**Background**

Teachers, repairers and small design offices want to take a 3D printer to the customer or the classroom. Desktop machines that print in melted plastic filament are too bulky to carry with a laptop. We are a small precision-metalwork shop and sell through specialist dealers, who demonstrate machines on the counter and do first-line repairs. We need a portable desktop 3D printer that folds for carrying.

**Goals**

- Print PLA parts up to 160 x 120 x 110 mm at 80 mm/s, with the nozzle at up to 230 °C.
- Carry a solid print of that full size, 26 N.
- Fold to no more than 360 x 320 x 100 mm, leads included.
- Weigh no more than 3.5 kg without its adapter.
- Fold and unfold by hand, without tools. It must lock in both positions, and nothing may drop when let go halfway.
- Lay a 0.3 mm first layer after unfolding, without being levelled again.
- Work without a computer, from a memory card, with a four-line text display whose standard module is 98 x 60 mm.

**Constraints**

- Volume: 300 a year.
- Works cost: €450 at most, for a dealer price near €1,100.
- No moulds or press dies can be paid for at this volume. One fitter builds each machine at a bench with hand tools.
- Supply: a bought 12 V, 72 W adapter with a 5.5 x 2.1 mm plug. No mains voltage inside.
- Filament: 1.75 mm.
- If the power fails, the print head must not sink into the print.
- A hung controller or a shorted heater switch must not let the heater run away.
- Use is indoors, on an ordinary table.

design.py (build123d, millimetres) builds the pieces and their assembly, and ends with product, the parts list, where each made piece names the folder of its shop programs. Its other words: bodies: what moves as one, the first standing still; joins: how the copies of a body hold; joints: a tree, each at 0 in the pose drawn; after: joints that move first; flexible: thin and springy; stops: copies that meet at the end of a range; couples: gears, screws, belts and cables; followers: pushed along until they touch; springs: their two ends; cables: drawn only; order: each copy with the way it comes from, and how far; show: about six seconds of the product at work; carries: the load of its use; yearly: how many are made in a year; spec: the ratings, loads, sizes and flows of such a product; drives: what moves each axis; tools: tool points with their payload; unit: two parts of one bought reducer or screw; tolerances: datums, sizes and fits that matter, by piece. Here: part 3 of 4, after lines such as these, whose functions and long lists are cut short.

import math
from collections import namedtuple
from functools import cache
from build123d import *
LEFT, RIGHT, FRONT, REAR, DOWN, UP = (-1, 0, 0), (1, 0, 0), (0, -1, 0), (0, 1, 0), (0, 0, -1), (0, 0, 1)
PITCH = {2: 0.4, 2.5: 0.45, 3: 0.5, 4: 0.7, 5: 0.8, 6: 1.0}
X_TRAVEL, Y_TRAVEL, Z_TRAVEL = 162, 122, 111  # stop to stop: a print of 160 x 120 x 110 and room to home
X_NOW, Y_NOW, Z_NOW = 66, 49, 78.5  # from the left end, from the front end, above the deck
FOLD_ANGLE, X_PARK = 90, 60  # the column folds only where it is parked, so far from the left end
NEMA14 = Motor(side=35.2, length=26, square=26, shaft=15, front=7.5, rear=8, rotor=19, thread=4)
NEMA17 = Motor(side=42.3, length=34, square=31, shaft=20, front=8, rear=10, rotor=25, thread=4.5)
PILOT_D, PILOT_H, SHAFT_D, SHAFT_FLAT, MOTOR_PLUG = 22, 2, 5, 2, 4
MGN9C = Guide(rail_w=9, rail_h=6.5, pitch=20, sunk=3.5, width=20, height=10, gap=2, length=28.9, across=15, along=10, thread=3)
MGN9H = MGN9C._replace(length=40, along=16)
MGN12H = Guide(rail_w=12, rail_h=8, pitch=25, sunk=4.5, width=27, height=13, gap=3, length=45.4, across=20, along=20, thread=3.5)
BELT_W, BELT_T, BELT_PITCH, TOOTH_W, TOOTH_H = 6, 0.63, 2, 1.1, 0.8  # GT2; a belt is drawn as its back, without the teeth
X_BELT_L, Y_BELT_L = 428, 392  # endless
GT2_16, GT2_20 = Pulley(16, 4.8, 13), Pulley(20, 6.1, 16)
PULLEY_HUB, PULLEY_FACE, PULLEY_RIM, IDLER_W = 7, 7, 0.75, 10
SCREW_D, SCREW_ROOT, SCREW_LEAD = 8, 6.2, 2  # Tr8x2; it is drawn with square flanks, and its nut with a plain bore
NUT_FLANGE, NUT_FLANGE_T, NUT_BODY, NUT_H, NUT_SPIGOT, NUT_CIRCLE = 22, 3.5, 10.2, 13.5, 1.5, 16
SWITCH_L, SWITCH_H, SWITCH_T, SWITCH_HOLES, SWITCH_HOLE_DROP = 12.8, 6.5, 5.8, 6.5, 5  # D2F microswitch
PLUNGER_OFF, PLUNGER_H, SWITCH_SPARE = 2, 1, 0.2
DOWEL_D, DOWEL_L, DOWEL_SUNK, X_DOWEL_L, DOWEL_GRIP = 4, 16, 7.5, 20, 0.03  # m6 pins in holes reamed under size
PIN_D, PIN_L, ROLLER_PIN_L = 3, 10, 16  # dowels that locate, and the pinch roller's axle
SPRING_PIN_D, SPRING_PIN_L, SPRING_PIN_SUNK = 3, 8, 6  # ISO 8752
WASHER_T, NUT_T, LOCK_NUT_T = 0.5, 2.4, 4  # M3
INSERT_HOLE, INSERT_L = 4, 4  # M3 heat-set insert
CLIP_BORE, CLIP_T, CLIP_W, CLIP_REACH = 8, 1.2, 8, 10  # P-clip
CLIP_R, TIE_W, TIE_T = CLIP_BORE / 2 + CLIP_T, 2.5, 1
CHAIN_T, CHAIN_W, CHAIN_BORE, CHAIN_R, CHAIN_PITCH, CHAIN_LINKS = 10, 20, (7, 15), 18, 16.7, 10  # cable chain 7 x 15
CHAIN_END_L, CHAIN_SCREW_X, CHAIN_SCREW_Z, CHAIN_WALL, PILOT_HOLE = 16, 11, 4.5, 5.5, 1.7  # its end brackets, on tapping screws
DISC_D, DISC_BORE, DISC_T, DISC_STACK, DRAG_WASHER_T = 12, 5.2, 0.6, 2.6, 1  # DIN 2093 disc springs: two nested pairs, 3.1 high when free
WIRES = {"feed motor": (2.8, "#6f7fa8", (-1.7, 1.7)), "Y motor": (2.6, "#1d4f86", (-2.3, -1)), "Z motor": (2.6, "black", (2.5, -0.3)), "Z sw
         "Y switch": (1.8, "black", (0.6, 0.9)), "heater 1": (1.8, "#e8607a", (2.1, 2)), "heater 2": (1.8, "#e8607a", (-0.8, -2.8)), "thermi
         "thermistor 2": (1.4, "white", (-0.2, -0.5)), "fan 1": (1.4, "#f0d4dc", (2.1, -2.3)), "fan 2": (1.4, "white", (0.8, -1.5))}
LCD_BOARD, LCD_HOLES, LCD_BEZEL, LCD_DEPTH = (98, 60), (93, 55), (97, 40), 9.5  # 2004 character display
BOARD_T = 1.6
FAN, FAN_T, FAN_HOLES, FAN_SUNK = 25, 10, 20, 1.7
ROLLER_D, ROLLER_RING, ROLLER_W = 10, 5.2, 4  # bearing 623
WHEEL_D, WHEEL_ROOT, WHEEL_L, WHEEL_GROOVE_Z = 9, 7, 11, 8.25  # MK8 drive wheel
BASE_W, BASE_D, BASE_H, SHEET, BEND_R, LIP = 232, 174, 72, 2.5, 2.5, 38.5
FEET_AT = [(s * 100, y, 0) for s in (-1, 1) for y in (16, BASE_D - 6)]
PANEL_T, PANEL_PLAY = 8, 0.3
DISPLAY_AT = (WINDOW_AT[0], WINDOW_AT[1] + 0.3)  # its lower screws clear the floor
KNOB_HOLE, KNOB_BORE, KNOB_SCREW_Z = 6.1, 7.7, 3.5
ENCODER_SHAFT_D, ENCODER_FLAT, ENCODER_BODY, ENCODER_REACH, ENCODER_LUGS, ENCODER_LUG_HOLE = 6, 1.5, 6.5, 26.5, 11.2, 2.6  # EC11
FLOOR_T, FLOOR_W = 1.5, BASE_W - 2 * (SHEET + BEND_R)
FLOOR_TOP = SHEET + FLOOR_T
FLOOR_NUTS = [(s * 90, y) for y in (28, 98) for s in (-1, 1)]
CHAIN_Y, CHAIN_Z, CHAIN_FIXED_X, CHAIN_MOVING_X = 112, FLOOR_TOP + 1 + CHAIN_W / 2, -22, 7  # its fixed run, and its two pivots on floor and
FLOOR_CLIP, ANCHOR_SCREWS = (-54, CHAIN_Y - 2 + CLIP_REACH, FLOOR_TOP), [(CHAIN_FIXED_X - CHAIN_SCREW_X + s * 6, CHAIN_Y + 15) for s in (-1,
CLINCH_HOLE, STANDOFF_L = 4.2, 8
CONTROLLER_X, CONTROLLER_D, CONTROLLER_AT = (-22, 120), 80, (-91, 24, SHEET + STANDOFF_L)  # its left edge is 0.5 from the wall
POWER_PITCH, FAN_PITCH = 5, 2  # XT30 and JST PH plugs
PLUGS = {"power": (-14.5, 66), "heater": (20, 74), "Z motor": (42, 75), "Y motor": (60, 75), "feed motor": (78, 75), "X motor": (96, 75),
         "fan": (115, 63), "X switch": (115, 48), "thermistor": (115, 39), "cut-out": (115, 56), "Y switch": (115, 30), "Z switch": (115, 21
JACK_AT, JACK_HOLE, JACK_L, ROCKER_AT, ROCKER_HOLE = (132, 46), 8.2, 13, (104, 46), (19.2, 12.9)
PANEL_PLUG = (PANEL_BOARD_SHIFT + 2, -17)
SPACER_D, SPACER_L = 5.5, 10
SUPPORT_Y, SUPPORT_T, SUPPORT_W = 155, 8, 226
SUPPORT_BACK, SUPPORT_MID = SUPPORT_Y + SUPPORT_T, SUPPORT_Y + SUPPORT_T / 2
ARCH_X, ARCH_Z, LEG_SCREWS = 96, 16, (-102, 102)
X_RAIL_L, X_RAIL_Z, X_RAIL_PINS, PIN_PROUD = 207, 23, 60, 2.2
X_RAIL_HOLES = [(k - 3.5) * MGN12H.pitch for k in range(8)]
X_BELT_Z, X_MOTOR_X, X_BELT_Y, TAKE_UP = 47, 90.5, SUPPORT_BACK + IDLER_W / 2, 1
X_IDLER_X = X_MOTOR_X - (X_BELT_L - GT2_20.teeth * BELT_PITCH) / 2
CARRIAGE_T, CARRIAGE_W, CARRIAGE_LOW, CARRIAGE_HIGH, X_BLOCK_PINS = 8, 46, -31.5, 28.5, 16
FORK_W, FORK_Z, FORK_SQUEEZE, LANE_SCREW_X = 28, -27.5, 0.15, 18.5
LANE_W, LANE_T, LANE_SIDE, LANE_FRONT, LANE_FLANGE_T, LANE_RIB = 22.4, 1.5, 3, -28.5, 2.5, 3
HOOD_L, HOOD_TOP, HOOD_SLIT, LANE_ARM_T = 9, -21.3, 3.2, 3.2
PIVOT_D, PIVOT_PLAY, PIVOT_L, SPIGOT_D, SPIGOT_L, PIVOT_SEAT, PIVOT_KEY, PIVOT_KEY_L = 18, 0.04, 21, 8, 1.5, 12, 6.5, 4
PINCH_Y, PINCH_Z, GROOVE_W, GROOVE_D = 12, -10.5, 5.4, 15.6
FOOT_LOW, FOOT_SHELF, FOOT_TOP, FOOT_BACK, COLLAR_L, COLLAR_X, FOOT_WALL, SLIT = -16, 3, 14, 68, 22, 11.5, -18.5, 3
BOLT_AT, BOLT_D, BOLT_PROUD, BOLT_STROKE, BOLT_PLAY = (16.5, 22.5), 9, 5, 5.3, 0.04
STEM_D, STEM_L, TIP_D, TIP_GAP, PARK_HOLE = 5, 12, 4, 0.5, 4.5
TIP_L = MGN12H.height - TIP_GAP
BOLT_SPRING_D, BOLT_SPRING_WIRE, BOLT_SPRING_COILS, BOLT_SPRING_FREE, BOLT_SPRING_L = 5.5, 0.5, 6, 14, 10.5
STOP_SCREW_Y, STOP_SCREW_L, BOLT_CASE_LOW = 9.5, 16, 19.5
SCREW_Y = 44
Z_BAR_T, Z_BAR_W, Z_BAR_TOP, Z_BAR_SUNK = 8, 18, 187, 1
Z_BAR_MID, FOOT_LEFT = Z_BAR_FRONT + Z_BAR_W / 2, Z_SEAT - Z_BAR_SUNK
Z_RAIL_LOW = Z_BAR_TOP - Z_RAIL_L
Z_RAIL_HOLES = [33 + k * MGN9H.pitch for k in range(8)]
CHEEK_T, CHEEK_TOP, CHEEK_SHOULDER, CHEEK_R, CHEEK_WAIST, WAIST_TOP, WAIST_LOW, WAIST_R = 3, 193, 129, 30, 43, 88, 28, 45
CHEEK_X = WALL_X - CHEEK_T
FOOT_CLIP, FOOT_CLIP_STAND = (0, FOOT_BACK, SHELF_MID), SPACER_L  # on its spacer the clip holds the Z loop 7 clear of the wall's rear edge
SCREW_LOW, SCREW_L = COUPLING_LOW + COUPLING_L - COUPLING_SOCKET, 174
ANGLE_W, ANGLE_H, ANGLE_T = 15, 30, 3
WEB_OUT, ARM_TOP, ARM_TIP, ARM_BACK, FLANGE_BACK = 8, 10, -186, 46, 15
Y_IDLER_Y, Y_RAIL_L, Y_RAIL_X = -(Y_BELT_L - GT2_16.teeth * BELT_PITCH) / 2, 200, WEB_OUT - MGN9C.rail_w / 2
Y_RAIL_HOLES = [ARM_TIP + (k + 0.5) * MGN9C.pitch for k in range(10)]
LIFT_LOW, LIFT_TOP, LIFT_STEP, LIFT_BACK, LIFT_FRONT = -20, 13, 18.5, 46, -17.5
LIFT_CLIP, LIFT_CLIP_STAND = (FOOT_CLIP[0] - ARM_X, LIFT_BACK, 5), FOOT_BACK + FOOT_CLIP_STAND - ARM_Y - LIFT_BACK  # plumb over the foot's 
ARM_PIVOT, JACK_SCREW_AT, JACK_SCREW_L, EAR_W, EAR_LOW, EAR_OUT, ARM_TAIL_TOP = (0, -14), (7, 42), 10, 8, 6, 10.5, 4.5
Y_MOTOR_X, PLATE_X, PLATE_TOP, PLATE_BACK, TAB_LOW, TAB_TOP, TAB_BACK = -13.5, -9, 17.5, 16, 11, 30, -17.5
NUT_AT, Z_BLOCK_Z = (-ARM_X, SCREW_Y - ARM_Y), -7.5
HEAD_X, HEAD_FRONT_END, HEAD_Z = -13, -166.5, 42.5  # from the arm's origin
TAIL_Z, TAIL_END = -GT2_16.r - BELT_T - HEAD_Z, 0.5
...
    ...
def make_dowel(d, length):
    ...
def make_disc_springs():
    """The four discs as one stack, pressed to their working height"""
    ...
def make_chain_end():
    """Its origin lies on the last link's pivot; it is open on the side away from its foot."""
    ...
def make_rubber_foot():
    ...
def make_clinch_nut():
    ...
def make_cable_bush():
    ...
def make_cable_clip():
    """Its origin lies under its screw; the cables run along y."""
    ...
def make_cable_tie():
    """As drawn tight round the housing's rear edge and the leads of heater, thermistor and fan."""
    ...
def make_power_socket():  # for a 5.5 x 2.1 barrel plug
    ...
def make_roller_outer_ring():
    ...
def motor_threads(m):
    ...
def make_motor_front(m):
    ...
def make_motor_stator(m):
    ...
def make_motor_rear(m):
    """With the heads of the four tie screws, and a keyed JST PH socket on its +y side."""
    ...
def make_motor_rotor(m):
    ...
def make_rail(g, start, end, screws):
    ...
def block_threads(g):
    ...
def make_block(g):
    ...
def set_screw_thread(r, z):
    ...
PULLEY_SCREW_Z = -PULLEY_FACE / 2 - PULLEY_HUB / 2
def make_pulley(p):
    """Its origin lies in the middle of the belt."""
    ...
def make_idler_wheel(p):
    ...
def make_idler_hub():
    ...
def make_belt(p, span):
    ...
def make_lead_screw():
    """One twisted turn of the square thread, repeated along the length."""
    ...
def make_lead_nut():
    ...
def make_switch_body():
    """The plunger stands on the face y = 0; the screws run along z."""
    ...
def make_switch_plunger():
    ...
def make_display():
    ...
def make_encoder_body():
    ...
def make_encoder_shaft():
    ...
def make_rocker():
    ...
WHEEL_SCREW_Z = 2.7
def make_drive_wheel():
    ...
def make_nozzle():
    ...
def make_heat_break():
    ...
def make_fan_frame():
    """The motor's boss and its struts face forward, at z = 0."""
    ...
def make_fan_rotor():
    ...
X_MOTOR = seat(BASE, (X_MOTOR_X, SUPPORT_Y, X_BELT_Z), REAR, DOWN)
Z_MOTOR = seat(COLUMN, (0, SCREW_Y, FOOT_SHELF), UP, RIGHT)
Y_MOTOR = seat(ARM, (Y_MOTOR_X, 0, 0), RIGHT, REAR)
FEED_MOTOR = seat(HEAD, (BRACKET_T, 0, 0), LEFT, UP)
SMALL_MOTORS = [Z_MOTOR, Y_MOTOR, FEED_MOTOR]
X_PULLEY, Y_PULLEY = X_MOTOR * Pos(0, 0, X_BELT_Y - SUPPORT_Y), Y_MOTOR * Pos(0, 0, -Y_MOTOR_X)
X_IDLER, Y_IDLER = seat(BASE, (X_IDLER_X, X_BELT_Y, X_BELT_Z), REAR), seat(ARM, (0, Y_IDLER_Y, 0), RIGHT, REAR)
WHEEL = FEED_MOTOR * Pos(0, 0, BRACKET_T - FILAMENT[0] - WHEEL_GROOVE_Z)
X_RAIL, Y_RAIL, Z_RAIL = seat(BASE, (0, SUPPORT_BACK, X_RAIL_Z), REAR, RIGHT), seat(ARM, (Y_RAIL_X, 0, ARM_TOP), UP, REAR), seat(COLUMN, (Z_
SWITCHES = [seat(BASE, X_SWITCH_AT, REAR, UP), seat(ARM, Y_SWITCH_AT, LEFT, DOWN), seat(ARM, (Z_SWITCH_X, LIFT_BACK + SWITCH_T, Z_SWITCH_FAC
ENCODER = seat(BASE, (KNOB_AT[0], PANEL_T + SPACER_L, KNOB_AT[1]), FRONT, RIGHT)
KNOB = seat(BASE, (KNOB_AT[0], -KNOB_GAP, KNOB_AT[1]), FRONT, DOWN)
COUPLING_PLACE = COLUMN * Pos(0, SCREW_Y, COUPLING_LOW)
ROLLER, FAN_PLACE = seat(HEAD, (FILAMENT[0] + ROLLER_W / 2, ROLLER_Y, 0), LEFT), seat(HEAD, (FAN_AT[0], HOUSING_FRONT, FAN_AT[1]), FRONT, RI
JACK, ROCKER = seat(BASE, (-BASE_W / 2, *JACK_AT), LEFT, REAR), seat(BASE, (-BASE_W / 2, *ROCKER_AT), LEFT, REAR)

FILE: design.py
FOOT_CLIP_SEAT, LIFT_CLIP_SEAT = Vector(FOOT_CLIP) + Vector(REAR) * FOOT_CLIP_STAND, Vector(LIFT_CLIP) + Vector(REAR) * LIFT_CLIP_STAND
CLIPS = [seat(BASE, FLOOR_CLIP, UP, FRONT), seat(COLUMN, FOOT_CLIP_SEAT, REAR, DOWN), seat(ARM, LIFT_CLIP_SEAT, REAR, UP)]
CLIP_SCREWS = [place * Pos(0, 0, 2 * CLIP_T) for place in CLIPS]
DRAG_SCREW, BOLT = seat(COLUMN, (FOOT_LEFT, PINCH_Y, PINCH_Z), LEFT), seat(COLUMN, (BOLT_AT[0], -CARRIAGE_T - TIP_L, BOLT_AT[1]), REAR)
PIVOT, CHAIN_ENDS = seat(COLUMN, (0, 0, 0), REAR, UP), [BASE * Pos(CHAIN_FIXED_X, CHAIN_Y, CHAIN_Z), seat(COLUMN, MOVING_PIVOT, DOWN, RIGHT)]
CLINCH_NUTS = [*(BASE * Pos(*p, FLOOR_TOP) for p in FLOOR_NUTS), *(seat(BASE, (*p, SHEET), DOWN) for p in (FLOOR_CLIP[:2], *ANCHOR_SCREWS)),
               *(seat(BASE, (x, SUPPORT_Y - FLOOR_T, z), FRONT) for x, z in FLOOR_TAB_SCREWS)]
PINS = [*screwed(BASE, X_RAIL_PIN_HOLES, PIN_L - PIN_PROUD), *screwed(COLUMN, X_BLOCK_PIN_HOLES, CARRIAGE_T + PIN_PROUD), *screwed(COLUMN, PIVOT_KEY_HOLE, PIN_L - PIVOT_KEY_L),
        *screwed(ARM, ARM_PIN_HOLE, PIN_L - ANGLE_T)]

FASTENERS = {"Floor screw": "ISO10642 M3x6", "Support screw": "ISO10642 M3x8", "Panel screw": "ISO10642 M2.5x10", "Controller screw": "ISO7380 M3x5", "Post screw": "ISO7380 M3x16",
             "X motor screw": "ISO4762 M3x8", "X rail screw": "ISO4762 M3x8", "X block screw": "ISO7380 M3x8", "Holder screw": "ISO4762 M3x10", "Idler axle, thread lock": "ISO7380 M3x16",
             "Switch screw": "ISO4762 M2x12", "Z switch screw": "ISO4762 M2x10", "Duct screw": "ISO7380 M3x8", "Clip screw": "ISO7380 M3x6", "Anchor screw": "ISO7380 M3x6", "Tab screw": "ISO7380 M3x12",
             "Foot clip screw": "ISO7380 M3x16", "Arm clip screw": "ISO7380 M3x25", "Chain screw": "TAPPING 2.2x6.5", "Drag screw, thread lock": "ISO4762 M5x40", "Levelling screw, thread lock": f"ISO4026 M3x{JACK_SCREW_L}",
             "Pivot screw, thread lock": "ISO4762 M5x20", "Upright stop screw, thread lock": f"ISO4026 M4x{STOP_SCREW_L}", "Z motor screw": "ISO4762 M3x8", "Bar screw": "ISO4762 M4x10",
             "Z rail screw": "ISO4762 M3x8", "Guide screw": "ISO7380 M3x12", "Wall screw": "ISO7380 M3x8", "Cap screw": "ISO7380 M3x10", "Cheek screw": "ISO7380 M3x8", "Home adjuster": "ISO4017 M3x20",
             "Z block screw": "ISO4762 M3x30", "Nut screw": "ISO4762 M3x10", "Y motor screw": "ISO7380 M3x8", "Long Y motor screw": "ISO7380 M3x25", "Arm screw": "ISO7380 M3x8",
             "Y rail screw": "ISO4762 M3x6", "Y block screw, thread lock": "ISO7380 M3x5", "Clamp screw, thread lock": "ISO4762 M2x8", "Feed motor screw": "ISO7380 M3x6", "Lever screw, thread lock": "ISO7380 M3x25",
             "Sink screw": "ISO4762 M3x20", "Housing screw": "ISO10642 M3x8", "Fan screw": "TAPPING 2.2x13", "Set screw": "ISO4026 M3x4",
             "Hub screw, thread lock": "ISO4026 M3x4", "Short hub screw, thread lock": "ISO4026 M3x3"}


def fasten(name, places):
    return [place * make_screw(FASTENERS[name]) for place in places]


def radial(frame, r, z, length):
    """A set screw along the frame's x, with its tip at r."""
    return seat(frame, (r + length, 0, z), RIGHT)


def rail_screws(frame, g, along):
    return [frame * Pos(x, 0, g.rail_h - g.sunk) for x in along]


if __name__ == "__main__":
    front_cap, stator, rear_cap, rotor = (make(NEMA14) for make in (make_motor_front, make_motor_stator, make_motor_rear, make_motor_rotor))
    switch_body, plunger, idler_hub, nut = make_switch_body(), make_switch_plunger(), make_idler_hub(), make_nut(3, 5.5, NUT_T)
    rubber_foot, clinch_nut, shim, clip = make_rubber_foot(), make_clinch_nut(), make_leg_shim(), make_cable_clip()
    x_dowel, pin, chain_end = make_dowel(DOWEL_D, X_DOWEL_L), make_dowel(PIN_D, PIN_L), make_chain_end()
    washer, lock_nut, switch_nut = ring(3.2, 7, 0, WASHER_T), make_nut(3, 5.5, NUT_T, LOCK_NUT_T - NUT_T), make_nut(2, 4, 1.6)
    standoff, spacer, insert = ring(3, CLINCH_HOLE, 0, STANDOFF_L), ring(3.2, SPACER_D, 0, SPACER_L), ring(3, INSERT_HOLE, -INSERT_L, 0)
    thermistor = ring(0, SENSOR_D, 0, SENSOR_L)
    assembly = Compound(children=[
        BASE * make_base_shell(),  # Base shell-1
        BASE * Pos(0, 0, SHEET) * make_floor(),  # Floor-1
        *[BASE * Pos(p) * rubber_foot for p in FEET_AT],  # Rubber foot

        *[place * clinch_nut for place in CLINCH_NUTS],  # Clinch nut
        *[BASE * Pos(*p, SHEET) * standoff for p in STANDOFFS],  # Standoff
        *fasten("Floor screw", screwed(BASE, FLOOR_HOLES)),  # Floor screw
        *fasten("Tab screw", screwed(BASE, TAB_SCREW_HOLES)),  # Tab screw
        BASE * make_chain_anchor(),  # Chain anchor-1
        *fasten("Anchor screw", screwed(BASE, ANCHOR_HOLES)),  # Anchor screw
        *[place * chain_end for place in CHAIN_ENDS],  # Chain end
        *fasten("Chain screw", [p for frame, h in ((BASE, ANCHOR_CHAIN_HOLES), (COLUMN, LANE_CHAIN_HOLES)) for p in screwed(frame, h, (CHAIN_BORE[0] - CHAIN_T) / 2)]),  # Chain screw
        BASE * Pos(CONTROLLER_AT) * make_controller(),  # Controller-1
        *fasten("Controller screw", [BASE * Pos(*p, CONTROLLER_AT[2] + BOARD_T) for p in STANDOFFS]),  # Controller screw
        JACK * make_power_socket(),  # Power socket-1
        JACK * Pos(0, 0, -SHEET - 4) * make_nut(8, 13, 4),  # Socket nut-1
        ROCKER * make_rocker(),  # Power switch-1
        BASE * make_front_panel(),  # Front panel-1
        *fasten("Panel screw", [p for h in (*PANEL_SIDE_HOLES, PANEL_LIP_HOLES) for p in screwed(BASE, h)]),  # Panel screw
        *[place * insert for place in screwed(BASE, POST_HOLES)],  # Panel insert
        BASE * Pos(DISPLAY_AT[0], PANEL_T + SPACER_L - LCD_DEPTH, DISPLAY_AT[1]) * make_display(),  # Display-1
        *[place * spacer for place in screwed(BASE, POST_HOLES)],  # Spacer
        *fasten("Post screw", screwed(BASE, POST_HOLES, -SPACER_L - BOARD_T)),  # Post screw
        ENCODER * Pos(0, 0, -BOARD_T) * make_panel_board(),  # Panel board-1
        ENCODER * make_encoder_body(),  # Encoder body-1
        ENCODER * Rot(0, 0, -90) * make_encoder_shaft(),  # Encoder shaft-1
        KNOB * make_knob(),  # Knob-1
        BASE * make_x_rail_support(),  # X rail support-1
        *[BASE * Pos(x, SUPPORT_MID, SHEET) * shim for x in LEG_SCREWS],  # Leg shim
        *fasten("Support screw", screwed(BASE, DECK_HOLE) + screwed(BASE, LEG_HOLES)),  # Support screw
        seat(BASE, (X_LEAD_X, SUPPORT_Y, X_LEAD_Z), FRONT) * make_cable_bush(),  # Cable bush-1
        X_MOTOR * make_motor_front(NEMA17),  # X motor front cap-1
        X_MOTOR * make_motor_stator(NEMA17),  # X motor stator-1
        X_MOTOR * make_motor_rear(NEMA17),  # X motor rear cap-1
        X_MOTOR * make_motor_rotor(NEMA17),  # X motor rotor-1
        *fasten("X motor screw", [seat(BASE, (x, SUPPORT_BACK - X_MOTOR_SUNK, z), REAR) for x, z in X_MOTOR_SCREWS]),  # X motor screw
        X_PULLEY * make_pulley(GT2_20),  # X pulley-1
        X_IDLER * make_idler_wheel(GT2_20),  # X idler wheel-1
        X_IDLER * idler_hub,  # X idler hub-1
        seat(BASE, ((X_MOTOR_X + X_IDLER_X) / 2, X_BELT_Y, X_BELT_Z), REAR, RIGHT) * make_belt(GT2_20, X_MOTOR_X - X_IDLER_X),  # X belt-1
        X_RAIL * make_rail(MGN12H, -X_RAIL_L / 2, X_RAIL_L / 2, X_RAIL_HOLES),  # X rail-1
        *fasten("X rail screw", rail_screws(X_RAIL, MGN12H, X_RAIL_HOLES)),  # X rail screw
        X_RAIL * Pos(X_NOW - X_TRAVEL / 2, 0, 0) * make_block(MGN12H),  # X block-1
        *[place * x_dowel for place in screwed(BASE, X_STOP_HOLES, SUPPORT_T)],  # X stop dowel
        screwed(COLUMN, Z_STOP_HOLE, DOWEL_SUNK)[0] * make_dowel(DOWEL_D, DOWEL_L),  # Z stop dowel-1
        *[place * pin for place in PINS],  # Locating dowel
        *[place * switch_body for place in SWITCHES],  # Home switch
        *[place * plunger for place in SWITCHES],  # Switch plunger
        *fasten("Switch screw", [seat(BASE, (x, SUPPORT_BACK + SWITCH_T, z), REAR) for x, z in X_SWITCH_SCREWS] + [seat(ARM, (PLATE_X + SWITCH_T, *p), RIGHT) for p in Y_SWITCH_SCREWS]),  # Switch screw
        *[place * switch_nut for place in [seat(BASE, (x, SUPPORT_MID, z), FRONT, RIGHT) for x, z in X_SWITCH_SCREWS] + [seat(ARM, (Y_MOTOR_X, *p), LEFT, UP) for p in Y_SWITCH_SCREWS]],  # Switch nut
        *fasten("Z switch screw", screwed(ARM, Z_SWITCH_HOLES, -SWITCH_T)),  # Z switch screw
        *[place * clip for place in CLIPS],  # Cable clip
        *fasten("Clip screw", CLIP_SCREWS[:1]),  # Clip screw
        seat(COLUMN, FOOT_CLIP, REAR) * spacer,  # Foot clip spacer-1
        *fasten("Foot clip screw", CLIP_SCREWS[1:2]),  # Foot clip screw
        seat(ARM, LIFT_CLIP, REAR) * ring(3.2, SPACER_D, 0, LIFT_CLIP_STAND),  # Arm clip spacer-1
        *fasten("Arm clip screw", CLIP_SCREWS[2:]),  # Arm clip screw
        COLUMN * make_x_carriage(),  # X carriage-1
        BOLT * make_fold_bolt(),  # Fold bolt-1
        BOLT * Pos(0, 0, TIP_L - BOLT_SPRING_L) * make_bolt_spring(),  # Bolt spring-1
        COLUMN * make_cable_duct(),  # Cable duct-1
        *fasten("Duct screw", screwed(COLUMN, LANE_HOLES)),  # Duct screw
        *fasten("X block screw", screwed(COLUMN, X_BLOCK_HOLES)),  # X block screw
        COLUMN * make_x_belt_holder(),  # X belt holder-1
        *[place * insert for place in screwed(COLUMN, HOLDER_HOLES, CARRIAGE_T)],  # Holder insert
        *fasten("Holder screw", screwed(COLUMN, HOLDER_HOLES)),  # Holder screw
        PIVOT * make_pivot(),  # Pivot-1
        *fasten("Pivot screw, thread lock", screwed(PIVOT, PIVOT_HOLE)),  # Pivot screw, thread lock
        COLUMN * make_column_foot(),  # Column foot-1
        DRAG_SCREW * ring(5.3, 10, 0, DRAG_WASHER_T),  # Drag washer-1
        DRAG_SCREW * Pos(0, 0, DRAG_WASHER_T) * make_disc_springs(),  # Disc springs-1
        *fasten("Drag screw, thread lock", [DRAG_SCREW * Pos(0, 0, DRAG_WASHER_T + DISC_STACK)]),  # Drag screw, thread lock
        *fasten("Upright stop screw, thread lock", [seat(COLUMN, (BOLT_AT[0], STOP_SCREW_Y, BOLT_AT[1] - STEM_D / 2 - STOP_SCREW_L), DOWN)]),  # Upright stop screw, thread lock
        *[place * front_cap for place in SMALL_MOTORS],  # Motor front cap
        *[place * stator for place in SMALL_MOTORS],  # Motor stator
        *[place * rear_cap for place in SMALL_MOTORS],  # Motor rear cap
        *[place * rotor for place in SMALL_MOTORS],  # Motor rotor
        *fasten("Z motor screw", screwed(COLUMN, Z_MOTOR_HOLES)),  # Z motor screw
        COUPLING_PLACE * make_coupling(),  # Coupling-1
        COLUMN * Pos(0, SCREW_Y, SCREW_LOW) * make_lead_screw(),  # Lead screw-1
        COLUMN * make_z_rail_support(),  # Z rail support-1
        *fasten("Bar screw", screwed(COLUMN, Z_BAR_FOOT_HOLES)),  # Bar screw
        Z_RAIL * make_rail(MGN9H, Z_RAIL_LOW, Z_BAR_TOP, Z_RAIL_HOLES),  # Z rail-1
        *fasten("Z rail screw", rail_screws(Z_RAIL, MGN9H, Z_RAIL_HOLES)),  # Z rail screw
        Z_RAIL * Pos(ARM_Z + Z_BLOCK_Z, 0, 0) * make_block(MGN9H),  # Z block-1
        COLUMN * Pos(0, 0, Z_BAR_TOP) * make_screw_guide(),  # Screw guide-1
        *fasten("Guide screw", screwed(COLUMN * Pos(0, 0, Z_BAR_TOP), GUIDE_SCREW_HOLES)),  # Guide screw
        *fasten("Home adjuster", [COLUMN * Pos(*ADJUSTER_AT, ADJUSTER_TOP - HEADS["ISO4017"][3][1])]),  # Home adjuster
        seat(COLUMN, (*ADJUSTER_AT, FOOT_TOP), UP, RIGHT) * nut,  # Adjuster nut-1
        COLUMN * make_column_wall(),  # Column wall-1
        *fasten("Wall screw", screwed(COLUMN, WALL_HOLES)),  # Wall screw
        COLUMN * make_cheek(),  # Cheek-1
        *fasten("Cap screw", screwed(COLUMN, CAP_HOLES)),  # Cap screw
        *[place * washer for place in screwed(COLUMN, CAP_HOLES, SHEET + CHEEK_T + WASHER_T) + screwed(COLUMN, CHEEK_FOOT_HOLES)],  # Cheek washer
        *[seat(COLUMN, (CHEEK_X - WASHER_T, y, z), LEFT) * lock_nut for _, y, z in CAP_HOLES.at],  # Cap nut
        *fasten("Cheek screw", screwed(COLUMN, CHEEK_FOOT_HOLES, -WASHER_T)),  # Cheek screw
        ARM * make_z_carriage(),  # Z carriage-1
        *fasten("Z block screw", screwed(ARM, Z_BLOCK_HOLES)),  # Z block screw
        ARM * Pos(*NUT_AT, LIFT_TOP) * make_lead_nut(),  # Lead nut-1
        *fasten("Nut screw", screwed(ARM, NUT_HOLES, -NUT_FLANGE_T)),  # Nut screw
        *fasten("Y motor screw", screwed(ARM, Y_MOTOR_TOP_HOLES)),  # Y motor screw
        Y_PULLEY * make_pulley(GT2_16),  # Y pulley-1
        ARM * make_arm(),  # Arm-1
        *fasten("Long Y motor screw", screwed(ARM, ARM_MOTOR_HOLES)),  # Long Y motor screw
        *fasten("Arm screw", screwed(ARM, ARM_ROOT_HOLES)),  # Arm screw
        *fasten("Levelling screw, thread lock", [ARM * Pos(*JACK_SCREW_AT, ARM_TAIL_TOP + JACK_SCREW_L)]),  # Levelling screw, thread lock
        Y_RAIL * make_rail(MGN9C, ARM_TIP, ARM_TIP + Y_RAIL_L, Y_RAIL_HOLES),  # Y rail-1
        *fasten("Y rail screw", rail_screws(Y_RAIL, MGN9C, Y_RAIL_HOLES)),  # Y rail screw
        Y_RAIL * Pos(HEAD_FRONT_END + Y_NOW, 0, 0) * make_block(MGN9C),  # Y block-1
        Y_IDLER * make_idler_wheel(GT2_16),  # Y idler wheel-1
        Y_IDLER * idler_hub,  # Y idler hub-1
        *fasten("Idler axle, thread lock", [X_IDLER * Pos(0, 0, IDLER_W / 2), Y_IDLER * Pos(0, 0, WEB_OUT)]),  # Idler axle, thread lock
        seat(ARM, (-IDLER_W / 2, Y_IDLER_Y, 0), LEFT, UP) * nut,  # Idler nut-1
        seat(ARM, (0, Y_IDLER_Y / 2, 0), RIGHT, REAR) * make_belt(GT2_16, -Y_IDLER_Y),  # Y belt-1
        HEAD * make_head_bracket(),  # Head bracket-1
        *fasten("Y block screw, thread lock", screwed(HEAD, Y_BLOCK_HOLES)),  # Y block screw, thread lock
        HEAD * Pos(0, 0, TAIL_Z) * make_y_belt_clamp(),  # Y belt clamp-1
        *fasten("Clamp screw, thread lock", screwed(HEAD, CLAMP_SCREW_HOLES)),  # Clamp screw, thread lock
        *fasten("Feed motor screw", screwed(HEAD, FEED_MOTOR_HOLES)[:1]),  # Feed motor screw
        WHEEL * make_drive_wheel(),  # Drive wheel-1
        seat(HEAD, (0, *LEVER_PIVOT), LEFT) * make_lever_bush(),  # Lever bush-1
        seat(HEAD, (-BUSH_L, *LEVER_PIVOT), LEFT) * washer,  # Lever washer-1
        *fasten("Lever screw, thread lock", [seat(HEAD, (-BUSH_L - WASHER_T, *LEVER_PIVOT), LEFT)]),  # Lever screw, thread lock
        HEAD * make_feed_lever(),  # Feed lever-1
        ROLLER * ring(3, ROLLER_RING, 0, ROLLER_W),  # Roller inner ring-1
        ROLLER * make_roller_outer_ring(),  # Roller outer ring-1
        seat(HEAD, (HUB_END, ROLLER_Y, 0), RIGHT) * make_dowel(PIN_D, ROLLER_PIN_L),  # Roller axle-1
        HEAD * Pos(*SPRING_AT, SPRING_SEAT) * make_feed_spring(),  # Feed spring-1
        HEAD * make_heat_sink(),  # Heat sink-1
        seat(HEAD, (-SPRING_PIN_SUNK, *SINK_PIN), RIGHT) * ring(1.8, SPRING_PIN_D, 0, SPRING_PIN_L),  # Sink pin-1
        HEAD * Pos(*FILAMENT, HOT_LOW + NOZZLE_THREAD) * make_heat_break(),  # Heat break-1
        HEAD * make_heater_block(),  # Heater block-1
        HEAD * Pos(*FILAMENT, HOT_LOW) * make_nozzle(),  # Nozzle-1
        seat(HEAD, (HOT_LEFT + HOT_W, *HEATER_AT), LEFT) * ring(0, HEATER_D, 0, HEATER_L),  # Heater cartridge-1
        *[seat(HEAD, (HOT_LEFT + HOT_W, *p), LEFT) * thermistor for p in SENSORS_AT],  # Thermistor
        HEAD * make_head_housing(),  # Head housing-1
        *fasten("Sink screw", screwed(HEAD, SINK_SCREW_HOLE)),  # Sink screw
        *fasten("Housing screw", screwed(HEAD, HOUSING_SCREW_HOLE)),  # Housing screw
        HEAD * Pos(0, 0, TIE_Z) * make_cable_tie(),  # Cable tie-1
        FAN_PLACE * make_fan_frame(),  # Fan frame-1
        FAN_PLACE * make_fan_rotor(),  # Fan rotor-1
        *fasten("Fan screw", [seat(HEAD, (x, HOUSING_FRONT + FAN_SUNK, z), FRONT) for x, z in FAN_SCREWS]),  # Fan screw
        *fasten("Set screw", [radial(KNOB, ENCODER_FLAT, KNOB_SCREW_Z, 4), seat(HEAD, (FILAMENT[0], FILAMENT[1] + BREAK_D / 2 + 4, SINK_LOCK_Z), REAR),
                              *[seat(HEAD, (FILAMENT[0], y, HOT_LOW), DOWN) for y, _ in (HEATER_AT, *SENSORS_AT)]]),  # Set screw
        *fasten("Hub screw, thread lock", [radial(X_PULLEY, SHAFT_FLAT, PULLEY_SCREW_Z, 4), radial(Y_PULLEY, SHAFT_FLAT, PULLEY_SCREW_Z, 4),
                                           radial(COUPLING_PLACE, SHAFT_FLAT, COUPLING_SCREWS[0], 4)]),  # Hub screw, thread lock
        *fasten("Short hub screw, thread lock", [radial(COUPLING_PLACE, SCREW_D / 2, COUPLING_SCREWS[1], 3), radial(WHEEL, SHAFT_FLAT, WHEEL_SCREW_Z, 3)]),  # Short hub screw, thread lock
    ])


# ================================================================ product
def spot(frame, *p):
    return [round(v, 3) for v in (frame * Pos(*p)).position]


def copies(name, *numbers):
    return [f"{name}-{n}" for n in numbers or (1,)]


def some(name, count):
    return copies(name, *range(1, count + 1))


def made(name, material, finish):
    return {name: {"folder": name.lower().replace(" ", "_"), "material": material, "finish": finish}}


def bought(name, finish, material, grams, *threads):
    return {"bought": name, "finish": finish, "material": material, "grams": grams, **({"threads": [t for group in threads for t in group]} if threads else {})}


def tapped(h):
    return [{"male": False, "d": h.d, "pitch": PITCH[h.d], "from": list(p), "to": list(Vector(p) + Vector(h.way) * h.depth)} for p in h.at]


def male(d, start, end):
    return [{"male": True, "d": d, "pitch": PITCH[d], "from": [0, 0, start], "to": [0, 0, end]}]


def stepper(prefix, m, name, grams):
    return {f"{prefix} front cap": bought(name, "aluminium", "aluminium A380", grams[0], tapped(motor_threads(m))), f"{prefix} stator": bought(name, "blackened steel", "electrical steel M400-50A", grams[1]),
            f"{prefix} rear cap": bought(name, "aluminium", "aluminium A380", grams[2]), f"{prefix} rotor": bought(name, "steel", "stainless steel 303", grams[3])}


def guide(axis, g, name, rail_grams, block_grams):
    return {f"{axis} rail": bought(name, "stainless steel", "stainless steel 420", rail_grams), f"{axis} block": bought(name, "stainless steel", "stainless steel 420", block_grams, tapped(block_threads(g)))}


def motor(n):
    return [f"Motor {part}-{n}" for part in ("front cap", "stator", "rear cap", "rotor")]


def put(what, way=None, travel=30, **more):
    return {"put": [what] if isinstance(what, str) else what, **({"from": list(way), "travel": travel} if way else {}), **more}


def group(name, *steps):
    return {"group": name, "steps": list(steps)}


def through_clip(body, screw, up, side, way):
    middle = Vector(screw) + Vector(up) * CLIP_R + Vector(side) * CLIP_REACH
    return [(body, middle + Vector(way) * s * CLIP_W / 2, way) for s in (-1, 1)]


# The harness's common way, as (body, point, direction). It rolls in a cable chain on the floor for X, lies flat in the duct and the carriage's fork, passes under the foot,
# bows to the left behind the column for Z and hangs beside the arm for Y
# Each loop is long enough for its whole travel, and is drawn through fixed points
FRAMES = {"base": BASE, "carriage": COLUMN, "column": COLUMN, "arm": ARM, "head": HEAD}
CHAIN_BEND = (CHAIN_LINKS * CHAIN_PITCH - math.pi * CHAIN_R + CHAIN_FIXED_X + CHAIN_MOVING_X + X_NOW - X_TRAVEL / 2) / 2
IN_CHAIN = [("base", (CHAIN_BEND, CHAIN_Y, CHAIN_Z), RIGHT), ("base", (CHAIN_BEND + CHAIN_R, CHAIN_Y + CHAIN_R, CHAIN_Z), REAR)]
X_LOOP = [("base", (FLOOR_CLIP[0] - 19, CHAIN_Y - 1, 23), DOWN), *through_clip("base", FLOOR_CLIP, UP, FRONT, RIGHT), ("base", (CHAIN_FIXED_X - CHAIN_END_L, CHAIN_Y - 2, 12), (1, 0, 0.2)), *IN_CHAIN,
          ("carriage", (CHAIN_MOVING_X + 12, MOVING_PIVOT[1], MOVING_PIVOT[2] - 3), LEFT)]
IN_FORK = [("carriage", (0, LANE_FRONT + HOOD_L / 3, FORK_Z + 2), (0, 1, -0.3)), *(("carriage", (0, y, FORK_Z), REAR) for y in (LANE_FRONT + HOOD_L + 2, 0))]
UNDER_FOOT = [("column", (14, 19, -27), (0.7, 0.7, 0.1)), ("column", (25, 40, -21), (0.1, 1, 0.3)), ("column", (24, 62, -12), (-0.25, 1, 0.5))]
# The Z loop is 227 long between its clips, which stand 66 to 177 apart: at both ends of the travel it bends on 32, or 3.7 diameters of its wrap
AT_FOOT, AT_LIFT = through_clip("column", FOOT_CLIP_SEAT, REAR, DOWN, LEFT), through_clip("arm", LIFT_CLIP_SEAT, REAR, UP, RIGHT)
Z_LOOP_R = (ARM_Z + LIFT_CLIP[2] - FOOT_CLIP[2]) / 2 + CLIP_REACH

Z_BOW = [("column", AT_FOOT[1][1] + Vector(-math.sin(a), 0, 1 - math.cos(a)) * Z_LOOP_R, (-math.cos(a), 0, math.sin(a))) for a in map(math.radians, (45, 90, 135))]
Z_LOOP = AT_FOOT + Z_BOW + AT_LIFT
OVER_ROOT = [("arm", (4, 55, 19), (0, -1, 0.2)), ("arm", (2, 37, 23), FRONT)]
Y_LOOP = [("arm", (8.5, 4, 24), (0.15, -1, -0.1)), ("arm", (15.5, -18.5, 7), (0.3, -0.1, -1)), ("arm", (22, -22.5, -11), (0.35, -0.15, -1)), ("arm", (31, -35, -28), FRONT),
          ("head", (40, 52, -45.5), (-0.1, -0.7, 0.7)), ("head", (35, 36, -20.5), (-0.25, -0.25, 1))]
TO_FOOT = X_LOOP + IN_FORK + UNDER_FOOT
TO_LIFT = TO_FOOT + Z_LOOP
TO_ARM = TO_LIFT + OVER_ROOT
TO_HEAD = TO_ARM + Y_LOOP
IN_Y_LOOP = {"feed motor": (0, 0), "thermistor 1": (0, 2.6), "thermistor 2": (-2.3, 1.3), "fan 1": (2.3, 1.3), "fan 2": (-2.3, -1.3), "heater 1": (2.3, -1.3), "heater 2": (0, -2.6)}
PAIR = ((1, -1), (2, 1))


def point(body, p, way):
    return [body, spot(FRAMES[body], *p), [round(v, 3) for v in Vector(way).normalized()]]


def end(body, frame, p, way):
    return [body, spot(frame, *p), list(way)]


def lead(d, colour, *points):
    return {"d": d, "finish": f"{colour} plastic", "through": list(points)}


def on_board(name, dx=0, dy=0):
    return Vector(CONTROLLER_AT) + Vector(PLUGS[name][0] + dx, PLUGS[name][1] + dy, BOARD_T)


def from_plug(name, rise, way, dx=0, dy=0):
    pin, way = on_board(name, dx, dy), Vector(way).normalized()
    return [point("base", pin, UP), point("base", pin + Vector(UP) * rise + way * 11, way)]


def in_harness(name, run, start, *tail):
    """A lead that follows a run of the common way, in its own place in the bundle."""
    d, colour, place = WIRES[name]
    flat, side, middle = (ABREAST[list(WIRES).index(name)], -d / 2), Vector(FRONT), []
    for k, (body, p, way) in enumerate(run):
        way = Vector(way).normalized()
        side = way.cross(Vector(UP)).normalized() if 0 < k < len(X_LOOP + IN_FORK) else (side - way * side.dot(way)).normalized()
        u, v = IN_Y_LOOP[name] if k >= len(TO_ARM) else flat if 0 <= k - len(X_LOOP) < len(IN_FORK) else place
        middle.append(point(body, Vector(p) + side * u + side.cross(way) * v, way))
    return lead(d, colour, *start, *middle, *tail)


def tied(x, s):
    """Behind the head and down through the tie on its housing."""
    y = (HOUSING_BACK + TIE_BACK) / 2 + 0.9 * s
    return [point("head", (x + 9, y + 2, 11), LEFT), point("head", (x, y, TIE_Z + TIE_W / 2), DOWN), point("head", (x, y, TIE_Z - TIE_W), DOWN)]


def socket(m):
    return 0, m.side / 2 + MOTOR_PLUG, m.rear / 2 - m.length


def off_board(name, rise, dy=0):
    """From a plug at the controller's right edge, over the drivers to the start of the harness."""
    return [*from_plug(name, rise, (-1, 0.5, 0), dy=dy), point("base", (FLOOR_CLIP[0] - 3, CHAIN_Y - 5 + dy, 40), (-1, 0.2, -0.2))]


def wrap(d, points):
    return {"d": d, "finish": "clear", "through": [point(*p) for p in points]}


SWITCH_PINS = (0, -SWITCH_H - 3, SWITCH_T / 2)
HEATER_END, SENSOR_END = HOT_LEFT + HOT_W - HEATER_L, HOT_LEFT + HOT_W - SENSOR_L
# Supply: 12 V 6 A from an outside adapter, through an 8 A metal socket, the rocker switch (it cuts motors and heater) and MOSFET Q3, which blocks a reversed supply.
#   12 V behind F2, 4 A: heater 40 W, 3.3 A, on plug J2 between the cut-out Q4 and the regulating MOSFET Q1.
#   12 V behind F1, 3 A: fan 1 W on Q2 and J3; A4988 drivers A1 to A4 and J4 to J7 for Z, Y, feed (0.8 A a phase) and X (1.0 A), about 1.5 A from the rail.
#   5 V, 0.5 A, from the step-down module U2: ATmega1284P, drivers' logic, display on J15, panel board on J16. 3.3 V, 0.1 A, from U3: memory card.
#   Inputs: three normally closed home switches on J11 to J13, the controller's 100 k thermistor on J14, the encoder with its push switch on J16.
#   Q4 conducts only while the controller arms it and comparator U8 reads under 275 C on a like thermistor of its own, on J17,
#   so a shorted Q1, a hung program or a controller's thermistor that slips out cannot run the heater away.
# Motor leads have four cores, switch and thermistor leads two, the display's ribbon sixteen and the panel's leads three each; all end in keyed plugs on the controller.
# Each 12 V lead has a series of its own, so that it fits no other header: supply XT30, heater JST VH, fan JST PH; motors, sensors and panel take JST XH of 4, 2 and 6 ways.
# Each lead is drawn as one round strand, without its plug
CABLES = [
    lead(2, "red", end("base", JACK, (0, 0, -JACK_L), RIGHT), point("base", (-88, 120, 46), FRONT), end("base", ROCKER, (3.5, 0, -17), LEFT)),
    # the two supply leads are long enough to be plugged in with the chassis drawn out
    *[lead(2, colour, start, point("base", (-76, 112 + s, 57 + s), (1, -0.3, 0.3)), point("base", (-40 - s, 88, 58), FRONT), point("base", (-72, 66 + s, 54), LEFT),
           point("base", on_board("power", dx=math.copysign(POWER_PITCH / 2, s)) + Vector(UP) * 20, DOWN), point("base", on_board("power", dx=math.copysign(POWER_PITCH / 2, s)), DOWN))
      for colour, s, start in (("red", 2, end("base", ROCKER, (-3.5, 0, -17), RIGHT)), ("black", -2, end("base", JACK, (0, 2.3, -JACK_L), RIGHT)))],
    lead(2.6, "black", *from_plug("X motor", 32, (1, 0.4, 0)), end("base", X_MOTOR, socket(NEMA17), RIGHT)),
    lead(1.8, "black", *from_plug("X switch", 36, (-0.3, 1, 0)), point("base", (-75, 138, 60), (-1, 0.1, 0.1)), point("base", (X_LEAD_X, SUPPORT_Y - 4, X_LEAD_Z), REAR),
         point("base", (X_LEAD_X, SUPPORT_BACK - 0.5, X_LEAD_Z), REAR), end("base", SWITCHES[0], SWITCH_PINS, RIGHT)),
    lead(1, "grey", *from_plug("display", 24, (-0.4, 0.3, 0.9)), point("base", (DISPLAY_AT[0] - 20, 34, 55), (-0.3, -0.3, 1)),
         point("base", (DISPLAY_AT[0] - 22, PANEL_T + SPACER_L + BOARD_T + 2.5, DISPLAY_AT[1] + 27), FRONT)),
    *[lead(2.2, "grey", *from_plug("panel", 24 - 2 * s, (1, 0.7, 0), dx=4 * s), point("base", (38 - 4 * s, 44 - 2 * s, 28), (0.3, 0, -1)), end("base", ENCODER, (PANEL_PLUG[0] - 4 * s, PANEL_PLUG[1], -BOARD_T), FRONT))
      for _, s in PAIR],
    in_harness("Z motor", TO_FOOT, from_plug("Z motor", 24, (-1, 0.6, 0)), point("column", (11, 78, -15), LEFT), end("column", Z_MOTOR, socket(NEMA14), FRONT)),
    in_harness("Z switch", TO_LIFT, off_board("Z switch", 32, -3), point("arm", (-2, 60, 15), FRONT), point("arm", (-11, 51, 14), LEFT), point("arm", (-22, 50, 2), DOWN), end("arm", SWITCHES[2], SWITCH_PINS, DOWN)),
    in_harness("Y motor", TO_ARM, from_plug("Y motor", 24, (-1, 0.8, 0)), point("arm", (1, 14, 28), (-0.6, -0.8, 0.3)), point("arm", (-23, 0, 34), LEFT), end("arm", Y_MOTOR, socket(NEMA14), DOWN)),
    in_harness("Y switch", TO_ARM, off_board("Y switch", 29, 3), point("arm", (-1, 8, 24), (-0.3, -1, 0)), end("arm", SWITCHES[1], SWITCH_PINS, FRONT)),
    in_harness("feed motor", TO_HEAD, from_plug("feed motor", 27, (-1, 0.8, 0)), end("head", FEED_MOTOR, socket(NEMA14), FRONT)),
    *[in_harness(f"thermistor {n}", TO_HEAD, off_board(plug, 26, 1.25 * s), point("head", (20, 27, 4 + s), LEFT), *tied(-22.1, s), point("head", (-28, 21.5 + s, -22), (-0.5, -0.2, -1)),
                 point("head", *bend), point("head", (SENSOR_END, *at), RIGHT))
      for (n, s), plug, at, bend in zip(PAIR, ("thermistor", "cut-out"), SENSORS_AT, (((-30, 7, -38), (-0.2, -0.8, -0.7)), ((-30, 21, -37), (0, -0.2, -1))))],
    *[in_harness(f"heater {n}", TO_HEAD, [point("base", on_board("heater", 2 * s), UP), point("base", on_board("heater", 2 * s, 7) + Vector(UP) * 24, REAR)], point("head", (20, 25, 8 + s), LEFT), *tied(-24.1, s),
                 point("head", (-33 - s, 19, -33), (0, -0.3, -1)), point("head", (HEATER_END, HEATER_AT[0] - s, HEATER_AT[1]), RIGHT)) for n, s in PAIR],
    *[in_harness(f"fan {n}", TO_HEAD, off_board("fan", 23, FAN_PITCH / 2 * s), point("head", (20, 28, 8 + s), LEFT), *tied(-26.1, s), point("head", (-30, 18 + s, -15), (-0.3, -0.7, -0.7)),
                 point("head", (-32, -3, FAN_WINDOW[1] + s), (-0.1, -1, -0.2)), point("head", (FAN_AT[0] - FAN / 2, FAN_WINDOW[0], FAN_WINDOW[1] + s), RIGHT)) for n, s in PAIR],
    # the cable chain, whose links open, is drawn as one strand
    lead(CHAIN_T, "black", point("base", (CHAIN_FIXED_X + CHAIN_T / 2, CHAIN_Y, CHAIN_Z), RIGHT), *(point(*p) for p in IN_CHAIN), point("carriage", Vector(MOVING_PIVOT) + Vector(RIGHT) * CHAIN_T / 2, LEFT)),
    # spiral wrap under the foot, round the Z loop and round the head's loop
    wrap(8.5, UNDER_FOOT), wrap(8.5, Z_LOOP[1:-1]), wrap(8, Y_LOOP + [("head", (27, 28, -2), (-0.6, -0.3, 1))]),
]

ANODISED, MILLED, SHEET_ALLOY, BRASS = "anodised aluminium", "aluminium 6061-T6", "aluminium 5052-H32", "brass C360"
X_MOTOR_NAME, MOTOR_NAME = "NEMA 17 stepper motor 42 x 34, 1.8 deg, 1.0 A, 0.28 N m", "NEMA 14 stepper motor 35 x 26, 1.8 deg, 0.8 A, 0.14 N m"
SCREW_NAME, SWITCH_NAME, FAN_NAME, ENCODER_NAME = "chromed lead screw 8 x 2, 174 long, with brass flange nut", "home limit microswitch D2F, normally closed", "fan 25 x 10, 12 V 1 W", "rotary encoder EC11 with push switch"
X_MOTOR_PARTS = [f"X motor {part}-1" for part in ("front cap", "stator", "rear cap", "rotor")]
X_RANGE, Y_RANGE, Z_RANGE = [-X_NOW, X_TRAVEL - X_NOW], [-Y_NOW, Y_TRAVEL - Y_NOW], [-Z_NOW, Z_TRAVEL - Z_NOW]
PRESS, FIRST_LAYER, PARKED = PLUNGER_H - SWITCH_SPARE, 0.3, X_PARK - X_NOW
X_TURN, Y_TURN = 360 / (GT2_20.teeth * BELT_PITCH), 360 / (GT2_16.teeth * BELT_PITCH)


def hinge(name, on, frame, axis, **more):
    return {"name": name, "type": "hinge", "on": on, "moves": name, "at": spot(frame, 0, 0, 0), "axis": list(axis), **more}


def slide(name, on, moves, at, axis, travel):
    return {"name": name, "type": "slide", "on": on, "moves": moves, "at": at, "axis": list(axis), "range": travel}


product = {
    "name": "Folding desktop 3D printer, Cartesian cantilever robot",
    "yearly": 300,
    "pieces": {
        **made("Base shell", SHEET_ALLOY, ANODISED), **made("Floor", SHEET_ALLOY, "aluminium"), **made("Front panel", "acrylic", "black plastic"), **made("Knob", MILLED, "polished aluminium"),
        **made("Controller", "FR4", "green plastic"), **made("Panel board", "FR4", "green plastic"), **made("X rail support", MILLED, "aluminium"), **made("X carriage", MILLED, "aluminium"),
        **made("X belt holder", "PA12", "black plastic"), **made("Pivot", "stainless steel 303", "stainless steel"), **made("Column foot", MILLED, ANODISED), **made("Z rail support", MILLED, "aluminium"),
        **made("Column wall", SHEET_ALLOY, ANODISED), **made("Cheek", "acrylic", "#2b2c30 plastic"), **made("Screw guide", "acetal (POM)", "black plastic"), **made("Coupling", MILLED, "aluminium"),
        **made("Z carriage", MILLED, "aluminium"), **made("Arm", "aluminium 6063-T6", "aluminium"), **made("Head bracket", SHEET_ALLOY, "aluminium"), **made("Y belt clamp", MILLED, "aluminium"),
        **made("Heat sink", MILLED, "aluminium"), **made("Heater block", BRASS, "brass"), **made("Head housing", "PA12", "#f0525e plastic"), **made("Feed lever", "PA12", "#f0525e plastic"),
        **made("Leg shim", SHEET_ALLOY, "aluminium"), **made("Cable duct", "PA12", "black plastic"), **made("Chain anchor", "PA12", "black plastic"), **made("Lever bush", BRASS, "brass"),
        **made("Feed spring", "spring steel", "steel"), **made("Fold bolt", "stainless steel 303", "stainless steel"), **made("Bolt spring", "spring steel", "steel"),
        **{name: {"bought": size, "finish": "blackened steel" if name in ("Nut screw", "Upright stop screw, thread lock") else "stainless steel"} for name, size in FASTENERS.items()},
        **{name: {"bought": "ISO4032 M3"} for name in ("Adjuster nut", "Idler nut")},
        **{name: {"bought": "ISO7089 M3"} for name in ("Lever washer", "Cheek washer")}, **{name: {"bought": "INSERT M3x4"} for name in ("Holder insert", "Panel insert")},
        "Cap nut": {"bought": "ISO10511 M3"}, "Switch nut": {"bought": "ISO4032 M2"}, "Socket nut": {"bought": "ISO4035 M8x1"}, "Drag washer": {"bought": "ISO7089 M5"},
        **{name: {"bought": f"ISO2338 {d}x{length}"} for name, d, length in (("X stop dowel", DOWEL_D, X_DOWEL_L), ("Z stop dowel", DOWEL_D, DOWEL_L), ("Locating dowel", PIN_D, PIN_L),
                                                                            ("Roller axle", PIN_D, ROLLER_PIN_L))},
        "Clinch nut": {"bought": "CLINCH M3"}, "Standoff": {"bought": "STANDOFF M3x8"}, "Rubber foot": {"bought": "FOOT 10x2"},
        "Power socket": {"bought": "JACK 5.5x2.1"}, "Power switch": {"bought": "SWITCH rocker"}, "Roller inner ring": {"bought": "BEARING 623"}, "Roller outer ring": {"bought": "BEARING 623"},
        "Chain end": bought("end bracket of a nylon cable chain 7 x 15, R18, with 10 links that open", "black plastic", "PA6-GF30", 2),
        "Sink pin": bought("spring pin ISO 8752 3 x 8", "blackened steel", "spring steel", 0.3),
        "Cable bush": bought("nylon snap bush for cables, hole 6, bore 4, grip 8", "black plastic", "PA6", 0.2), "Cable clip": bought("nylon P-clip for cables, 8", "black plastic", "PA6", 0.6),
        "Cable tie": {**bought("nylon cable tie 2.5 x 100", "black plastic", "PA6", 0.2), "flexible": True},
        **{name: bought(f"round spacer 5.5 x 3.2 x {length}", "brass", BRASS, grams) for name, length, grams in (("Spacer", SPACER_L, 1.2), ("Foot clip spacer", FOOT_CLIP_STAND, 1.2), ("Arm clip spacer", LIFT_CLIP_STAND, 2.3))},
        "Disc springs": bought("four disc springs DIN 2093 12 x 5.2 x 0.6, in two nested pairs: 3.1 high when free, 1000 N at 2.6", "blackened steel", "spring steel", 1.7),
        **stepper("X motor", NEMA17, X_MOTOR_NAME, (28, 130, 27, 45)), **stepper("Motor", NEMA14, MOTOR_NAME, (16, 64, 16, 24)),
        **guide("X", MGN12H, "stainless profile rail MGN12, 207 long, with MGN12H block", 134, 54), **guide("Y", MGN9C, "stainless profile rail MGN9, 200 long, with MGN9C block", 76, 16),
        **guide("Z", MGN9H, "stainless profile rail MGN9, 165 long, with MGN9H block", 63, 26),
        "Lead screw": bought(SCREW_NAME, "chrome", "steel C45", 55), "Lead nut": bought(SCREW_NAME, "brass", BRASS, 13),
        **{f"{axis} pulley": bought(f"GT2 pulley, {p.teeth} teeth, bore 5", "aluminium", MILLED, grams, tapped(set_screw_thread(p.flange / 2, PULLEY_SCREW_Z))) for axis, p, grams in (("X", GT2_20, 5), ("Y", GT2_16, 3))},
        **{f"{axis} idler {part}": bought(f"GT2 idler with ball bearings, {p.teeth} teeth, bore 3", "steel", material, grams)
           for axis, p in (("X", GT2_20), ("Y", GT2_16)) for part, material, grams in (("wheel", MILLED, 2), ("hub", "bearing steel 100Cr6", 1))},
        **{f"{axis} belt": bought(f"endless GT2 toothed belt, 2 mm pitch, 6 wide, {length} long", "black rubber", "rubber CR", 4) for axis, length in (("X", X_BELT_L), ("Y", Y_BELT_L))},
        "Home switch": bought(SWITCH_NAME, "black plastic", "PBT-GF30", 0.5), "Switch plunger": bought(SWITCH_NAME, "white plastic", "acetal (POM)", 0.05),
        "Display": bought("LCD display module 2004, blue, 5 V 0.3 W", "#1c2747 plastic", "glass", 75),
        "Encoder body": bought(ENCODER_NAME, "steel", "zinc", 4), "Encoder shaft": bought(ENCODER_NAME, "steel", "zinc", 2),
        "Drive wheel": bought("filament drive wheel MK8, 9 x 11, toothed groove 7, bore 5", "steel", "stainless steel 303", 3.5, tapped(set_screw_thread(WHEEL_D / 2, WHEEL_SCREW_Z))),
        "Heat break": bought("all-metal heat break M6 with plain shank, 36 long, neck 2.8, funnel mouth, for 1.75 filament", "stainless steel", "stainless steel 303", 6.5, male(6, 0, BREAK_THREAD)),
        "Nozzle": bought("printer nozzle M6, 0.4 mm", "brass", BRASS, 3, male(6, 0, NOZZLE_THREAD)),
        "Heater cartridge": bought("heater cartridge 6 x 20, 12 V 40 W", "stainless steel", "stainless steel 304", 4),
        "Thermistor": bought("thermistor cartridge 3 x 18, NTC 100 k", "stainless steel", "stainless steel 304", 1),
        "Fan frame": bought(FAN_NAME, "black plastic", "PBT-GF30", 4.5), "Fan rotor": bought(FAN_NAME, "black plastic", "PBT-GF30", 2.5),
    },
    "bodies": {
        "base": ["Base shell-1"],
        "knob": ["Knob-1", "Encoder shaft-1", "Set screw-1"],
        "x pulley": ["X motor rotor-1", "X pulley-1", "Hub screw, thread lock-1"],
        "x idler": ["X idler wheel-1"],
        "carriage": ["X carriage-1", "X block-1", *some("X block screw", 4), "X belt holder-1", *some("Holder insert", 2), *some("Holder screw", 2), "Pivot-1", "Pivot screw, thread lock-1", "Bolt spring-1",
                     *copies("Locating dowel", 3, 4, 5), "Cable duct-1", *some("Duct screw", 2), "Chain end-2", *copies("Chain screw", 3, 4)],
        "fold bolt": ["Fold bolt-1"],
        "column": ["Column foot-1", "Drag washer-1", "Disc springs-1", "Drag screw, thread lock-1",
                   "Upright stop screw, thread lock-1", *motor(1)[:3], *some("Z motor screw", 4), "Z rail support-1", *some("Bar screw", 2), "Z rail-1", *some("Z rail screw", 8),
                   "Z stop dowel-1", "Screw guide-1", *some("Guide screw", 2), "Home adjuster-1", "Adjuster nut-1", "Column wall-1", *some("Wall screw", 3), "Cheek-1", *some("Cap screw", 2), *some("Cap nut", 2),
                   *some("Cheek screw", 2), *some("Cheek washer", 4), "Cable clip-2", "Foot clip spacer-1", "Foot clip screw-1"],
        "z screw": ["Motor rotor-1", "Coupling-1", "Lead screw-1", "Hub screw, thread lock-3", "Short hub screw, thread lock-1"],
        "arm": ["Z carriage-1", "Z block-1", *some("Z block screw", 4), "Lead nut-1", *some("Nut screw", 2), *motor(2)[:3], *some("Y motor screw", 2), *some("Long Y motor screw", 2), "Arm-1", *some("Arm screw", 2),
                "Y rail-1", *some("Y rail screw", 10), "Y idler hub-1", "Idler axle, thread lock-2", "Idler nut-1", "Y belt-1", *copies("Home switch", 2, 3), *copies("Switch screw", 3, 4),
                *copies("Switch nut", 3, 4), *some("Z switch screw", 2), "Cable clip-3", "Arm clip spacer-1", "Arm clip screw-1", "Locating dowel-6", "Levelling screw, thread lock-1"],
        "y pulley": ["Motor rotor-2", "Y pulley-1", "Hub screw, thread lock-2"],
        "y idler": ["Y idler wheel-1"],
        "head": ["Head bracket-1", "Y block-1", *some("Y block screw, thread lock", 4), "Y belt clamp-1", *some("Clamp screw, thread lock", 2), *motor(3)[:3], "Feed motor screw-1", "Lever bush-1", "Lever washer-1",
                 "Lever screw, thread lock-1", "Feed spring-1", "Heat sink-1", "Sink pin-1", "Sink screw-1", "Heat break-1", "Heater block-1", "Nozzle-1", "Heater cartridge-1", *some("Thermistor", 2),
                 *copies("Set screw", 2, 3, 4, 5), "Head housing-1", "Housing screw-1", "Cable tie-1", "Fan frame-1", *some("Fan screw", 4)],
        "feed": ["Motor rotor-3", "Drive wheel-1", "Short hub screw, thread lock-2"],
        "lever": ["Feed lever-1", "Roller inner ring-1", "Roller axle-1"],
        "pinch roller": ["Roller outer ring-1"],
        "fan": ["Fan rotor-1"],
        **{f"{axis} plunger": copies("Switch plunger", n) for n, axis in enumerate("xyz", 1)},
    },
    "joins": [*[[foot, "Base shell-1", "glue"] for foot in some("Rubber foot", 4)], *[[part, "Floor-1", "press"] for part in some("Clinch nut", len(CLINCH_NUTS)) + some("Standoff", 4)],  # nuts and standoffs are clinched
              ["Power switch-1", "Base shell-1", "snap"], ["Cable bush-1", "X rail support-1", "snap"], ["Encoder body-1", "Panel board-1", "solder"], ["Cable tie-1", "Head housing-1", "tie"],
              *[[part, "X belt holder-1", "press"] for part in some("Holder insert", 2)], *[[part, "Front panel-1", "press"] for part in some("Panel insert", 8)],  # knurled and melted in
              *[[pin, "X rail support-1", "press"] for pin in some("X stop dowel", 2) + some("Locating dowel", 2)], *[[pin, "X carriage-1", "press"] for pin in copies("Locating dowel", 3, 4, 5)],
              ["Z stop dowel-1", "Z rail support-1", "press"], ["Locating dowel-6", "Z carriage-1", "press"], ["Roller axle-1", "Feed lever-1", "press"],
              ["Sink pin-1", "Heat sink-1", "press"]],
    "joints": [
        slide("x", "base", "carriage", spot(X_RAIL, X_NOW - X_TRAVEL / 2, 0, 0), RIGHT, X_RANGE),
        {**slide("fold bolt", "carriage", "fold bolt", spot(BOLT, 0, 0, TIP_L + CARRIAGE_T / 2), FRONT, [0, BOLT_STROKE]), "after": {"x": PARKED}},
        {**hinge("fold", "carriage", COLUMN, REAR, range=[0, FOLD_ANGLE], after={"z": Z_RANGE[1], "x": PARKED, "fold bolt": BOLT_STROKE}, holds_by=["Column foot-1", "Pivot-1"]), "moves": "column"},
        slide("z", "column", "arm", spot(Z_RAIL, ARM_Z + Z_BLOCK_Z, 0, 0), UP, Z_RANGE),
        slide("y", "arm", "head", spot(Y_RAIL, HEAD_FRONT_END + Y_NOW, 0, 0), REAR, Y_RANGE),
        hinge("feed", "head", WHEEL, LEFT), hinge("x pulley", "base", X_PULLEY, REAR), hinge("x idler", "base", X_IDLER, REAR), hinge("z screw", "column", COUPLING_PLACE, UP),
        hinge("y pulley", "arm", Y_PULLEY, RIGHT), hinge("y idler", "arm", Y_IDLER, RIGHT), hinge("lever", "head", HEAD * Pos(LEVER_X - HUB_L / 2, *LEVER_PIVOT), RIGHT, range=[0, LEVER_SWING]),
        hinge("pinch roller", "lever", ROLLER, RIGHT), hinge("fan", "head", FAN_PLACE, FRONT), hinge("knob", "base", KNOB, FRONT),
        *[slide(f"{axis} plunger", on, f"{axis} plunger", spot(place, PLUNGER_OFF, 0, SWITCH_T / 2), way, [0, PRESS]) for axis, on, place, way in zip("xyz", ("base", "arm", "arm"), SWITCHES, (LEFT, REAR, UP))],
    ],
    "stops": [{"joint": "x", "at": X_RANGE[0], "between": ["X block-1", "X stop dowel-1"]}, {"joint": "x", "at": X_RANGE[1], "between": ["X block-1", "X stop dowel-2"]},
              {"joint": "z", "at": Z_RANGE[0], "between": ["Z block-1", "Z stop dowel-1"]}, {"joint": "z", "at": Z_RANGE[1], "between": ["Lead nut-1", "Screw guide-1"]},
              {"joint": "y", "at": Y_RANGE[0], "between": ["Y belt clamp-1", "Idler nut-1"]}, {"joint": "y", "at": Y_RANGE[1], "between": ["Head bracket-1", "Z carriage-1"]},
              {"joint": "fold", "at": 0, "between": ["Upright stop screw, thread lock-1", "Fold bolt-1"]}, {"joint": "fold", "at": FOLD_ANGLE, "between": ["Column foot-1", "Fold bolt-1"]},
              {"joint": "fold bolt", "at": 0, "between": ["Fold bolt-1", "Column foot-1"]}, {"joint": "fold bolt", "at": BOLT_STROKE, "between": ["Fold bolt-1", "X belt holder-1"]},
              {"joint": "lever", "at": 0, "between": ["Roller outer ring-1", "Drive wheel-1"]}, {"joint": "lever", "at": LEVER_SWING, "between": ["Feed lever-1", "Head housing-1"]}],
